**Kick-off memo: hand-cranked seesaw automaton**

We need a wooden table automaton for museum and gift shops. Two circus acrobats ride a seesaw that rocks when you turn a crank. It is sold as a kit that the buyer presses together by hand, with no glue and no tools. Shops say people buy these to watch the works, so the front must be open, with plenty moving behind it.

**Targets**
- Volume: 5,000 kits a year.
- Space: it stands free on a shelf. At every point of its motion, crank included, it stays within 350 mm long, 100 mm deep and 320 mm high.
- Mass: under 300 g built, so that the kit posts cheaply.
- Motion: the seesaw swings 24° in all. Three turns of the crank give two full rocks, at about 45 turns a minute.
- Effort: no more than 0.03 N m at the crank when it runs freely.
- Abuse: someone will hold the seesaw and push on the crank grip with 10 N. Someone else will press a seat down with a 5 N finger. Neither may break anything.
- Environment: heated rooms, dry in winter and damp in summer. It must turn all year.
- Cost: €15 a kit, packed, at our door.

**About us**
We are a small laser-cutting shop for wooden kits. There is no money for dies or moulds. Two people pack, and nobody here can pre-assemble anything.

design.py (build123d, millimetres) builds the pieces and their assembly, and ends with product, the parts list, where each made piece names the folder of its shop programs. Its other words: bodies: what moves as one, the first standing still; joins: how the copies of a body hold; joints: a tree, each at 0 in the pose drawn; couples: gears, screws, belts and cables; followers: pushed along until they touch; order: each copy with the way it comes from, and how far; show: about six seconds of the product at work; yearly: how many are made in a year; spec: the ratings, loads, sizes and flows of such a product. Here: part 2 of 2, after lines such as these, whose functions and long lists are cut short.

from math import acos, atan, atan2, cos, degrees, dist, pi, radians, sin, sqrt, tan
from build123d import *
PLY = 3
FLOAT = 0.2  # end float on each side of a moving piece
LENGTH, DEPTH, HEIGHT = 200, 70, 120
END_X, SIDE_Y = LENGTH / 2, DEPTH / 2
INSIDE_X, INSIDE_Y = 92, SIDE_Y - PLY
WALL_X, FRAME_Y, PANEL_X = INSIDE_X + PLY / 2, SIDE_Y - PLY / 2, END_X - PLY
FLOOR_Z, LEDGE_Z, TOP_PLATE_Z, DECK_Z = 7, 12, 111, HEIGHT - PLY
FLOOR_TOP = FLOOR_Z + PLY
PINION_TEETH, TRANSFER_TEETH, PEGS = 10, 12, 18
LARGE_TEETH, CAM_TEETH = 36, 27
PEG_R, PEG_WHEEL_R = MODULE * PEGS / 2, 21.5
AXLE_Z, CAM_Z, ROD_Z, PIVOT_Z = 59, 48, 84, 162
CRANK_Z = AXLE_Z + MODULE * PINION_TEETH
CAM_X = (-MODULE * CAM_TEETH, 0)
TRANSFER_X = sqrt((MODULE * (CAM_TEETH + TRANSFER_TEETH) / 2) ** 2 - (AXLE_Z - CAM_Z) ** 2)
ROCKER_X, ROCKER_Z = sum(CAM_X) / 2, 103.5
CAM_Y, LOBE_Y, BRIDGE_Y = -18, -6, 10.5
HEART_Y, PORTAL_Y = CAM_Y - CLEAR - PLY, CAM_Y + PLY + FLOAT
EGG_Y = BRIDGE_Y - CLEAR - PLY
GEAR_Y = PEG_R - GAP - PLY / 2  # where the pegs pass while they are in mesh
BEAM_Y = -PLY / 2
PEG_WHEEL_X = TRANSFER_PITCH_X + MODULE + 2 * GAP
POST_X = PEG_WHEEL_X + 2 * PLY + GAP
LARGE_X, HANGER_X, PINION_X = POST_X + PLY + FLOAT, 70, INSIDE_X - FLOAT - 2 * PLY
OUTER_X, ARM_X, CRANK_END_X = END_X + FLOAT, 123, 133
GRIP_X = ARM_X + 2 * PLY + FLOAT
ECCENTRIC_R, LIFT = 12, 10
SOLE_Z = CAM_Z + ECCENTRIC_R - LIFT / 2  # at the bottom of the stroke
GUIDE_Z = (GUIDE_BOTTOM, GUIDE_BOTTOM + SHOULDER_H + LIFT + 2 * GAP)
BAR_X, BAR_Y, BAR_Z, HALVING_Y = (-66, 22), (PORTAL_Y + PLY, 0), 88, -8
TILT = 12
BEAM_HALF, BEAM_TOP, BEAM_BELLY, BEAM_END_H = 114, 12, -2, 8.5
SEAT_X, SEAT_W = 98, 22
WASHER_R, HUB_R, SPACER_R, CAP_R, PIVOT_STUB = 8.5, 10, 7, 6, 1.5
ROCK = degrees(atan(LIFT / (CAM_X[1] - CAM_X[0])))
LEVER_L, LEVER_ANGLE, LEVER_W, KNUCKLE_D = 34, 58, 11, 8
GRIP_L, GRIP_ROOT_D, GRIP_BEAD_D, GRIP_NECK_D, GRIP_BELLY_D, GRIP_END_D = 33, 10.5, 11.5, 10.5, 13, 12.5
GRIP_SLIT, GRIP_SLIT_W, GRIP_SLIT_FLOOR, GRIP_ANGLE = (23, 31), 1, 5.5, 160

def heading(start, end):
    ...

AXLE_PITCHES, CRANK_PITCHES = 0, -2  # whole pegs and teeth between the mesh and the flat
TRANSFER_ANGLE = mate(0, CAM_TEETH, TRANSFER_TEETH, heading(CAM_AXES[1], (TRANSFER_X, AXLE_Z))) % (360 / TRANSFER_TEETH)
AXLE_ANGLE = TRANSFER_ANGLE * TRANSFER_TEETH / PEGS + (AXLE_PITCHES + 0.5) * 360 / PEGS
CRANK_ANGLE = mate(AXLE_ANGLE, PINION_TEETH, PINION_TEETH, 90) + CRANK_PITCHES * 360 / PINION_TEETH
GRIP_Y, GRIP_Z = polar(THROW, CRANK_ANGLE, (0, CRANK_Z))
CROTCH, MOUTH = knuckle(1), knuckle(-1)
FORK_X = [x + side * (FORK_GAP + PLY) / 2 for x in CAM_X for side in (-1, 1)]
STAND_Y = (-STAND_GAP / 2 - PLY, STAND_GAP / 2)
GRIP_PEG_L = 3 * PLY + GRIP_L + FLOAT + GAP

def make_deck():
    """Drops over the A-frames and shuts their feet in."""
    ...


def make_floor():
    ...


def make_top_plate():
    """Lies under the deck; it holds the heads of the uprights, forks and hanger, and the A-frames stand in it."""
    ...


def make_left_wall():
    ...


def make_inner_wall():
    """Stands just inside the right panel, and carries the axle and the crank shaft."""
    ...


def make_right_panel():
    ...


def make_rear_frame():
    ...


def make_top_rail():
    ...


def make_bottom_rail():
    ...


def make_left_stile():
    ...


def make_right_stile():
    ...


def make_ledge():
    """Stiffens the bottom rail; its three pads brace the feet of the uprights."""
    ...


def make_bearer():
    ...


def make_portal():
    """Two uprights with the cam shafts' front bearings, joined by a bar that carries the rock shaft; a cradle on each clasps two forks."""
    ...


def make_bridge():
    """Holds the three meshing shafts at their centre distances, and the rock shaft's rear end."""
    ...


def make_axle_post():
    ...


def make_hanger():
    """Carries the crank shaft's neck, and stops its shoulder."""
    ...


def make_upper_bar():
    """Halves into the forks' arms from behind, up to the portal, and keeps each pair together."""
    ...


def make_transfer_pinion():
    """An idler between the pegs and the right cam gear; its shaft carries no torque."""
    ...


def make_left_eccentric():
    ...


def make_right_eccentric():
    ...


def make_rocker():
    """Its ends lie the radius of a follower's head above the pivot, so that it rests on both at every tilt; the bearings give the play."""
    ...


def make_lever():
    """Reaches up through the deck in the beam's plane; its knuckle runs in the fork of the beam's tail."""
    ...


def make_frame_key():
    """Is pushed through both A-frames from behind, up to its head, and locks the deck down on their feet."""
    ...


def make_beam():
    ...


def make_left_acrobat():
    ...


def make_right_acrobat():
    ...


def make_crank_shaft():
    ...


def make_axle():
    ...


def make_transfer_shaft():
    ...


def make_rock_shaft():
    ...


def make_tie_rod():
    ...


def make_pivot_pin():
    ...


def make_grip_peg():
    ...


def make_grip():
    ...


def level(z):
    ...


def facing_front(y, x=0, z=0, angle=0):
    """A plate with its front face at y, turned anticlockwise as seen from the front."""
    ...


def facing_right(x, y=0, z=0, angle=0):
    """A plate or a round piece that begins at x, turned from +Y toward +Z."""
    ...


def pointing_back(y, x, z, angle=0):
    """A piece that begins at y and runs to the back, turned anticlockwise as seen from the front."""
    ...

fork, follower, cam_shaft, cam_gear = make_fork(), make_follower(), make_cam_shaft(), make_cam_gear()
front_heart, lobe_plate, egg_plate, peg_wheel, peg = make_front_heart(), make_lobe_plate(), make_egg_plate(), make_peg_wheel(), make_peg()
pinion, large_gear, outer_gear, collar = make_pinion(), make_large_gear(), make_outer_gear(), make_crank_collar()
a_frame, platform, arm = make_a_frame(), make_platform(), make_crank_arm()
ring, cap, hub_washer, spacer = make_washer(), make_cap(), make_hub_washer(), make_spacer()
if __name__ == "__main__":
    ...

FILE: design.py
    on_beam = facing_front(BEAM_Y, 0, PIVOT_Z, -TILT)
    on_crank = lambda x: facing_right(x, 0, CRANK_Z, CRANK_ANGLE)
    on_axle = lambda x: facing_right(x, 0, AXLE_Z, AXLE_ANGLE)
    on_pivot = lambda y: facing_front(y, 0, PIVOT_Z)
    washer_y = STAND_Y[0] - FLOAT - PLY
    assembly = Compound(children=[
        level(FLOOR_Z) * make_floor(),  # Floor-1
        level(FLOOR_TOP) * make_bearer(),  # Bearer-1
        level(LEDGE_Z) * make_ledge(),  # Ledge-1
        level(TOP_PLATE_Z) * make_top_plate(),  # Top plate-1
        level(DECK_Z) * make_deck(),  # Deck-1
        facing_right(-INSIDE_X - PLY) * make_left_wall(),  # Left wall-1
        facing_right(INSIDE_X) * make_inner_wall(),  # Inner wall-1
        facing_right(PANEL_X) * make_right_panel(),  # Right panel-1
        facing_front(INSIDE_Y) * make_rear_frame(),  # Rear frame-1
        facing_front(-SIDE_Y) * make_top_rail(),  # Top rail-1
        facing_front(-SIDE_Y) * make_bottom_rail(),  # Bottom rail-1
        facing_front(-SIDE_Y) * make_left_stile(),  # Left stile-1
        facing_front(-SIDE_Y) * make_right_stile(),  # Right stile-1
        facing_front(PORTAL_Y) * make_portal(),  # Portal-1
        facing_front(BRIDGE_Y) * make_bridge(),  # Bridge-1
        facing_right(POST_X) * make_axle_post(),  # Axle post-1
        facing_right(HANGER_X) * make_hanger(),  # Hanger-1
        level(BAR_Z) * make_upper_bar(),  # Upper bar-1
        *[facing_right(x - PLY / 2) * fork for x in FORK_X],  # Fork
        facing_right(-INSIDE_X - PLY, 0, ROD_Z) * make_tie_rod(),  # Tie rod-1
        facing_right(-INSIDE_X, 0, ROD_Z) * ring,  # Washer-1
        on_crank(0) * make_crank_shaft(),  # Crank shaft-1
        *[on(PINION_X + n * PLY) * pinion for on in (on_crank, on_axle) for n in range(2)],  # Pinion
        *[on_crank(OUTER_X + n * PLY) * outer_gear for n in range(2)],  # Outer gear
        *[on_crank(x) * collar for x in (ARM_X - PLY, ARM_X + 2 * PLY)],  # Crank collar
        *[on_crank(ARM_X + n * PLY) * arm for n in range(2)],  # Crank arm
        facing_right(ARM_X, GRIP_Y, GRIP_Z) * make_grip_peg(),  # Grip peg-1
        facing_right(GRIP_X, GRIP_Y, GRIP_Z, GRIP_ANGLE) * make_grip(),  # Grip-1
        facing_right(ARM_X + GRIP_PEG_L - PLY, GRIP_Y, GRIP_Z) * cap,  # Cap-1
        on_axle(0) * make_axle(),  # Axle-1
        *[on_axle(LARGE_X + n * PLY) * large_gear for n in range(2)],  # Large gear
        *[on_axle(PEG_WHEEL_X + n * PLY) * peg_wheel for n in range(2)],  # Peg wheel
        *[on_axle(PEG_WHEEL_X + 2 * PLY) * at * Rot(180, 0, 0) * peg for at in PolarLocations(PEG_R, PEGS)],  # Peg
        pointing_back(0, TRANSFER_X, AXLE_Z) * make_transfer_shaft(),  # Transfer shaft-1
        facing_front(GEAR_Y, TRANSFER_X, AXLE_Z, TRANSFER_ANGLE) * make_transfer_pinion(),  # Transfer pinion-1
        *[pointing_back(0, x, CAM_Z) * cam_shaft for x in CAM_X],  # Cam shaft
        *[facing_front(HEART_Y, x, CAM_Z) * front_heart for x in CAM_X],  # Front heart
        pointing_back(CAM_Y, CAM_X[0], CAM_Z) * make_left_eccentric(),  # Left eccentric-1
        pointing_back(CAM_Y, CAM_X[1], CAM_Z) * make_right_eccentric(),  # Right eccentric-1
        *[facing_front(LOBE_Y, x, CAM_Z) * lobe_plate for x in CAM_X],  # Lobe plate
        *[facing_front(EGG_Y, x, CAM_Z) * egg_plate for x in CAM_X],  # Egg plate
        *[facing_front(GEAR_Y, x, CAM_Z) * cam_gear for x in CAM_X],  # Cam gear
        *[facing_front(CAM_Y, x, SOLE_Z + up) * follower for x, up in zip(CAM_X, (0, LIFT))],  # Follower
        pointing_back(0, ROCKER_X, ROCKER_Z, 90 + ROCK) * make_rock_shaft(),  # Rock shaft-1
        facing_front(CAM_Y, ROCKER_X, ROCKER_Z, ROCK) * make_rocker(),  # Rocker-1
        facing_front(BEAM_Y, ROCKER_X, ROCKER_Z, LEVER_ANGLE + ROCK) * make_lever(),  # Lever-1
        level(HEIGHT) * make_frame_key(),  # Frame key-1
        *[on_pivot(y) * a_frame for y in STAND_Y],  # A-frame
        pointing_back(washer_y - PLY - PIVOT_STUB, 0, PIVOT_Z) * make_pivot_pin(),  # Pivot pin-1
        on_pivot(washer_y - PLY) * cap,  # Cap-2
        on_pivot(washer_y) * ring,  # Washer-2
        *[on_pivot(BEAM_Y + side * PLY) * hub_washer for side in (-1, 1)],  # Hub washer
        *[on_pivot(BEAM_Y + side * 2 * PLY) * spacer for side in (-1, 1)],  # Spacer
        on_beam * make_beam(),  # Beam-1
        *[on_beam * Location((x, BEAM_END_H - PLY, PLY / 2), (-90, 0, 0)) * platform for x in (-SEAT_X, SEAT_X)],  # Platform
        on_beam * Pos(-SEAT_X, BEAM_END_H) * make_left_acrobat(),  # Left acrobat-1
        on_beam * Pos(SEAT_X, BEAM_END_H) * make_right_acrobat(),  # Right acrobat-1
    ])

PLYWOOD_PIECES = [
    "Floor", "Bearer", "Ledge", "Top plate", "Deck", "Left wall", "Inner wall", "Right panel", "Rear frame", "Top rail", "Bottom rail",
    "Left stile", "Right stile", "Portal", "Bridge", "Axle post", "Hanger", "Upper bar", "Fork", "Pinion", "Outer gear", "Crank collar",
    "Crank arm", "Large gear", "Peg wheel", "Transfer pinion", "Front heart", "Left eccentric", "Right eccentric", "Lobe plate",
    "Egg plate", "Cam gear", "Follower", "Rocker", "Lever", "Frame key", "A-frame", "Washer", "Cap", "Hub washer", "Spacer", "Beam",
    "Platform", "Left acrobat", "Right acrobat",
]
BEECH_PIECES = ["Crank shaft", "Axle", "Transfer shaft", "Cam shaft", "Rock shaft", "Peg", "Tie rod", "Pivot pin", "Grip peg", "Grip"]
UP, DOWN, LEFT, RIGHT, FRONT, BACK = [0, 0, 1], [0, 0, -1], [-1, 0, 0], [1, 0, 0], [0, -1, 0], [0, 1, 0]
UP_THE_FORK, UP_THE_BEAM = [[cos(radians(way - TILT)), 0, sin(radians(way - TILT))] for way in (heading(MOUTH, CROTCH), 90)]


def copies(name, *numbers):
    return [f"{name}-{n}" for n in numbers]


def pressed(host, *others):
    return [[host, other, "press"] for other in others]


def put(what, way, travel):
    return {"put": what if isinstance(what, list) else [what], "from": way, "travel": travel}


def cam_stack(n, side):
    return [*[f"{name}-{n}" for name in ("Cam shaft", "Front heart", "Lobe plate", "Egg plate", "Cam gear")], f"{side} eccentric-1"]


def guided_follower(n):
    """A follower is laid between its two forks, and the three are pushed into their cradle together."""
    steps = [{"put": [f"Follower-{n}"]}, {"put": [f"Fork-{2 * n - 1}"], "path": [[0, 0, 4 if n > 1 else -4], [-20, 0, 0]]}, put(f"Fork-{2 * n}", RIGHT, 10)]
    return [{"group": f"follower {n}", "steps": steps}, put(f"@follower {n}", FRONT, 15)]


def cam_shaft_unit(n):
    steps = [{"put": [f"Cam shaft-{n}"]}, put(f"Lobe plate-{n}", FRONT, 25), put(f"Egg plate-{n}", BACK, 15)]
    return [{"group": f"cam shaft {n}", "steps": steps}, put(f"@cam shaft {n}", BACK, 15)]


def hinge(name, moves, at, axis, on="box", **more):
    return {"name": name, "type": "hinge", "on": on, "moves": moves, "at": at, "axis": axis, **more}


ARMS, PEG_WHEELS, ALL_PEGS = copies("Crank arm", 1, 2), copies("Peg wheel", 1, 2), copies("Peg", *range(1, PEGS + 1))
ON_CRANK = [*copies("Pinion", 1, 2), *copies("Outer gear", 1, 2), *copies("Crank collar", 1, 2), *ARMS]
ON_AXLE = [*copies("Pinion", 3, 4), *copies("Large gear", 1, 2), *PEG_WHEELS]
ON_PIVOT = ["Beam-1", "Washer-2", "Cap-2"]
FORKS, A_FRAMES = copies("Fork", 1, 2, 3, 4), copies("A-frame", 1, 2)

product = {
    "name": "Circus seesaw automaton",
    "yearly": 5000,
    "pieces": {
        name: {"folder": name.lower().replace(" ", "_").replace("-", "_"), "material": material, "finish": finish}
        for names, material, finish in ((PLYWOOD_PIECES, "plywood", "plywood"), (BEECH_PIECES, "beech", "beech")) for name in names
    },
    "bodies": {
        "box": ["Floor-1"],
        "crank": ["Crank shaft-1", *ON_CRANK, "Grip peg-1", "Cap-1"],
        "grip": ["Grip-1"],
        "axle": ["Axle-1", *ON_AXLE, *ALL_PEGS],
        "transfer": ["Transfer shaft-1", "Transfer pinion-1"],
        "left cam": cam_stack(1, "Left"),
        "right cam": cam_stack(2, "Right"),
        "left follower": ["Follower-1"],
        "right follower": ["Follower-2"],
        "rocker": ["Rock shaft-1", "Rocker-1", "Lever-1"],
        "beam": ["Pivot pin-1", *ON_PIVOT, *copies("Hub washer", 1, 2), *copies("Spacer", 1, 2), *copies("Platform", 1, 2),
                 "Left acrobat-1", "Right acrobat-1"],
    },
    "joins": [
        *pressed("Floor-1", "Portal-1", "Bridge-1", "Axle post-1", "Left wall-1", "Inner wall-1", "Right panel-1", "Rear frame-1", "Bottom rail-1"),
        *pressed("Top plate-1", "Portal-1", "Bridge-1", "Axle post-1", "Hanger-1", *FORKS, *A_FRAMES),
        *pressed("Top plate-1", "Left wall-1", "Inner wall-1", "Right panel-1", "Rear frame-1", "Top rail-1"),
        *pressed("Bearer-1", "Bridge-1", "Axle post-1"),
        *pressed("Left wall-1", "Left stile-1", "Top rail-1", "Bottom rail-1", "Rear frame-1", "Deck-1"),
        *pressed("Inner wall-1", "Right stile-1", "Top rail-1", "Bottom rail-1", "Rear frame-1", "Deck-1"),
        *pressed("Bottom rail-1", "Ledge-1"),
        *pressed("Tie rod-1", "Left wall-1", "Washer-1", "Axle post-1"),
        *pressed("Upper bar-1", *FORKS),
        *pressed("Deck-1", *A_FRAMES),
        *pressed("Frame key-1", *A_FRAMES),
        *pressed("Crank shaft-1", *ON_CRANK),
        *pressed("Grip peg-1", *ARMS, "Cap-1"),
        *pressed("Axle-1", *ON_AXLE),
        *[join for wheel in PEG_WHEELS for join in pressed(wheel, *ALL_PEGS)],
        *pressed("Transfer shaft-1", "Transfer pinion-1"),
        *pressed(*cam_stack(1, "Left")),
        *pressed(*cam_stack(2, "Right")),
        *pressed("Rock shaft-1", "Rocker-1", "Lever-1"),
        *pressed("Pivot pin-1", *ON_PIVOT),
        *pressed("Platform-1", "Beam-1", "Left acrobat-1"),
        *pressed("Platform-2", "Beam-1", "Right acrobat-1"),
    ],
    "joints": [
        hinge("crank", "crank", [PANEL_X, 0, CRANK_Z], RIGHT, holds_by="hand"),
        hinge("grip", "grip", [GRIP_X + GRIP_L / 2, GRIP_Y, GRIP_Z], RIGHT, on="crank"),
        hinge("axle", "axle", [LARGE_X, 0, AXLE_Z], RIGHT),
        hinge("transfer", "transfer", [TRANSFER_X, INSIDE_Y, AXLE_Z], FRONT),
        hinge("right cam", "right cam", [CAM_X[1], 0, CAM_Z], FRONT),
        hinge("left cam", "left cam", [CAM_X[0], 0, CAM_Z], FRONT),
        {"name": "left follower", "type": "slide", "on": "box", "moves": "left follower", "at": [CAM_X[0], CAM_Y + PLY / 2, sum(GUIDE_Z) / 2], "axis": UP, "range": [0, LIFT]},
        {"name": "right follower", "type": "slide", "on": "box", "moves": "right follower", "at": [CAM_X[1], CAM_Y + PLY / 2, sum(GUIDE_Z) / 2], "axis": UP, "range": [-LIFT, 0]},
        hinge("rocker", "rocker", [ROCKER_X, 0, ROCKER_Z], FRONT, range=[-2 * ROCK, 0]),
        hinge("beam", "beam", [0, 0, PIVOT_Z], FRONT, range=[0, 2 * TILT]),
    ],
    "couples": [
        {"follows": "axle", "drive": "crank", "ratio": -1, "between": ["Pinion-3", "Pinion-1"]},
        {"follows": "transfer", "drive": "axle", "ratio": PEGS / TRANSFER_TEETH, "between": ["Transfer pinion-1", ALL_PEGS[-1 - AXLE_PITCHES]]},
        {"follows": "right cam", "drive": "transfer", "ratio": -TRANSFER_TEETH / CAM_TEETH, "between": ["Cam gear-2", "Transfer pinion-1"]},
        {"follows": "left cam", "drive": "right cam", "ratio": -1, "between": ["Cam gear-1", "Cam gear-2"]},
        {"follows": "beam", "drive": "rocker", "ratio": -TILT / ROCK, "between": ["Beam-1", "Lever-1"]},  # true to 0.2 degrees
    ],
    "followers": [
        {"joint": "left follower", "between": ["Follower-1", "Left eccentric-1"], "toward": -1},
        {"joint": "right follower", "between": ["Follower-2", "Right eccentric-1"], "toward": -1},
        {"joint": "rocker", "between": ["Rocker-1", "Follower-2"], "toward": -1},
    ],
    "order": [
        {"put": ["Floor-1"]},
        put("Bearer-1", UP, 10),
        {"group": "works", "steps": [
            {"put": ["Portal-1"]},
            {"group": "rock shaft", "steps": [{"put": ["Rock shaft-1"]}, put("Lever-1", BACK, 20)]},
            put("@rock shaft", BACK, 25),
            put("Rocker-1", FRONT, 10),
            *guided_follower(1),
            *guided_follower(2),
            put("Upper bar-1", BACK, 15),
            *cam_shaft_unit(1),
            *cam_shaft_unit(2),
            put("Bridge-1", BACK, 15),
            put(["Left eccentric-1", "Right eccentric-1"], FRONT, 10),
            put(copies("Front heart", 1, 2), FRONT, 10),
            put("Cam gear-1", BACK, 10),
            put("Cam gear-2", BACK, 10),
        ]},
        put("@works", UP, 15),
        {"group": "axle", "steps": [
            {"put": ["Axle-1"]},
            put("Large gear-1", RIGHT, 40),
            put("Large gear-2", RIGHT, 40),
            put("Pinion-3", RIGHT, 15),
            put("Pinion-4", RIGHT, 15),
            put("Axle post-1", LEFT, 15),
            {"group": "peg wheel", "steps": [{"put": ["Peg wheel-1"]}, put("Peg wheel-2", RIGHT, 10), put(ALL_PEGS, RIGHT, 15)]},
            put("@peg wheel", LEFT, 15),
        ]},
        put("@axle", UP, 110),
        {"group": "transfer", "steps": [{"put": ["Transfer shaft-1"]}, put("Transfer pinion-1", FRONT, 15)]},
        put("@transfer", BACK, 30),
        {"group": "tie rod", "steps": [{"put": ["Tie rod-1"]}, put("Washer-1", LEFT, 10)]},
        put("@tie rod", LEFT, 160),
        {"group": "top plate", "steps": [{"put": ["Top plate-1"]}, put("Hanger-1", DOWN, 10)]},
        put("@top plate", UP, 110),
        {"group": "crank shaft", "steps": [{"put": ["Crank shaft-1"]}, put("Pinion-2", LEFT, 25), put("Pinion-1", LEFT, 25)]},
        put("@crank shaft", RIGHT, 40),
        put("Left wall-1", LEFT, 10),
        put("Inner wall-1", RIGHT, 45),
        put("Right panel-1", RIGHT, 40),
        put("Rear frame-1", BACK, 12),
        {"group": "bottom rail", "steps": [{"put": ["Bottom rail-1"]}, put("Ledge-1", BACK, 10)]},
        put("@bottom rail", FRONT, 30),
        put(["Left stile-1", "Right stile-1"], FRONT, 10),
        put("Top rail-1", FRONT, 10),
        put(A_FRAMES, UP, 60),
        put("Deck-1", UP, 60),
        put("Frame key-1", BACK, 55),
        put("Beam-1", UP_THE_FORK, 70),
        put(copies("Hub washer", 1, 2), UP, 30),
        put(copies("Spacer", 1, 2), UP, 30),
        {"group": "pivot", "steps": [{"put": ["Pivot pin-1"]}, put("Washer-2", FRONT, 10), put("Cap-2", FRONT, 10)]},
        put("@pivot", FRONT, 55),
        put(copies("Platform", 1, 2), UP_THE_BEAM, 60),
        put(["Left acrobat-1", "Right acrobat-1"], UP_THE_BEAM, 60),
        put("Outer gear-1", RIGHT, 35),
        put("Outer gear-2", RIGHT, 35),
        put("Crank collar-1", RIGHT, 20),
        {"group": "handle", "steps": [
            {"put": ["Grip peg-1"]}, put("Crank arm-2", LEFT, 15), put("Crank arm-1", LEFT, 15), put("Grip-1", RIGHT, 45), put("Cap-1", RIGHT, 10),
        ]},
        put("@handle", RIGHT, 20),
        put("Crank collar-2", RIGHT, 45),
    ],
    "show": [{"move": {"crank": 1620}, "seconds": 6, "steady": True}],
    "spec": {
        "size": [277, 77, 288],
        "grams": 160,
        # Cranking freely; 10 N on the grip with the beam held; a finger on a seat
        "loads": [{"joint": "crank", "newton_metres": 0.03}, {"joint": "crank", "newton_metres": 0.35}, {"on": "Platform-1", "newtons": 5, "way": DOWN}],
        "work": [{"drive": "crank", "by": "finger", "out": "beam", "travel": 2 * TILT, "newtons": 5}],  # 5 N mm at the beam lifts the acrobats
    },
}
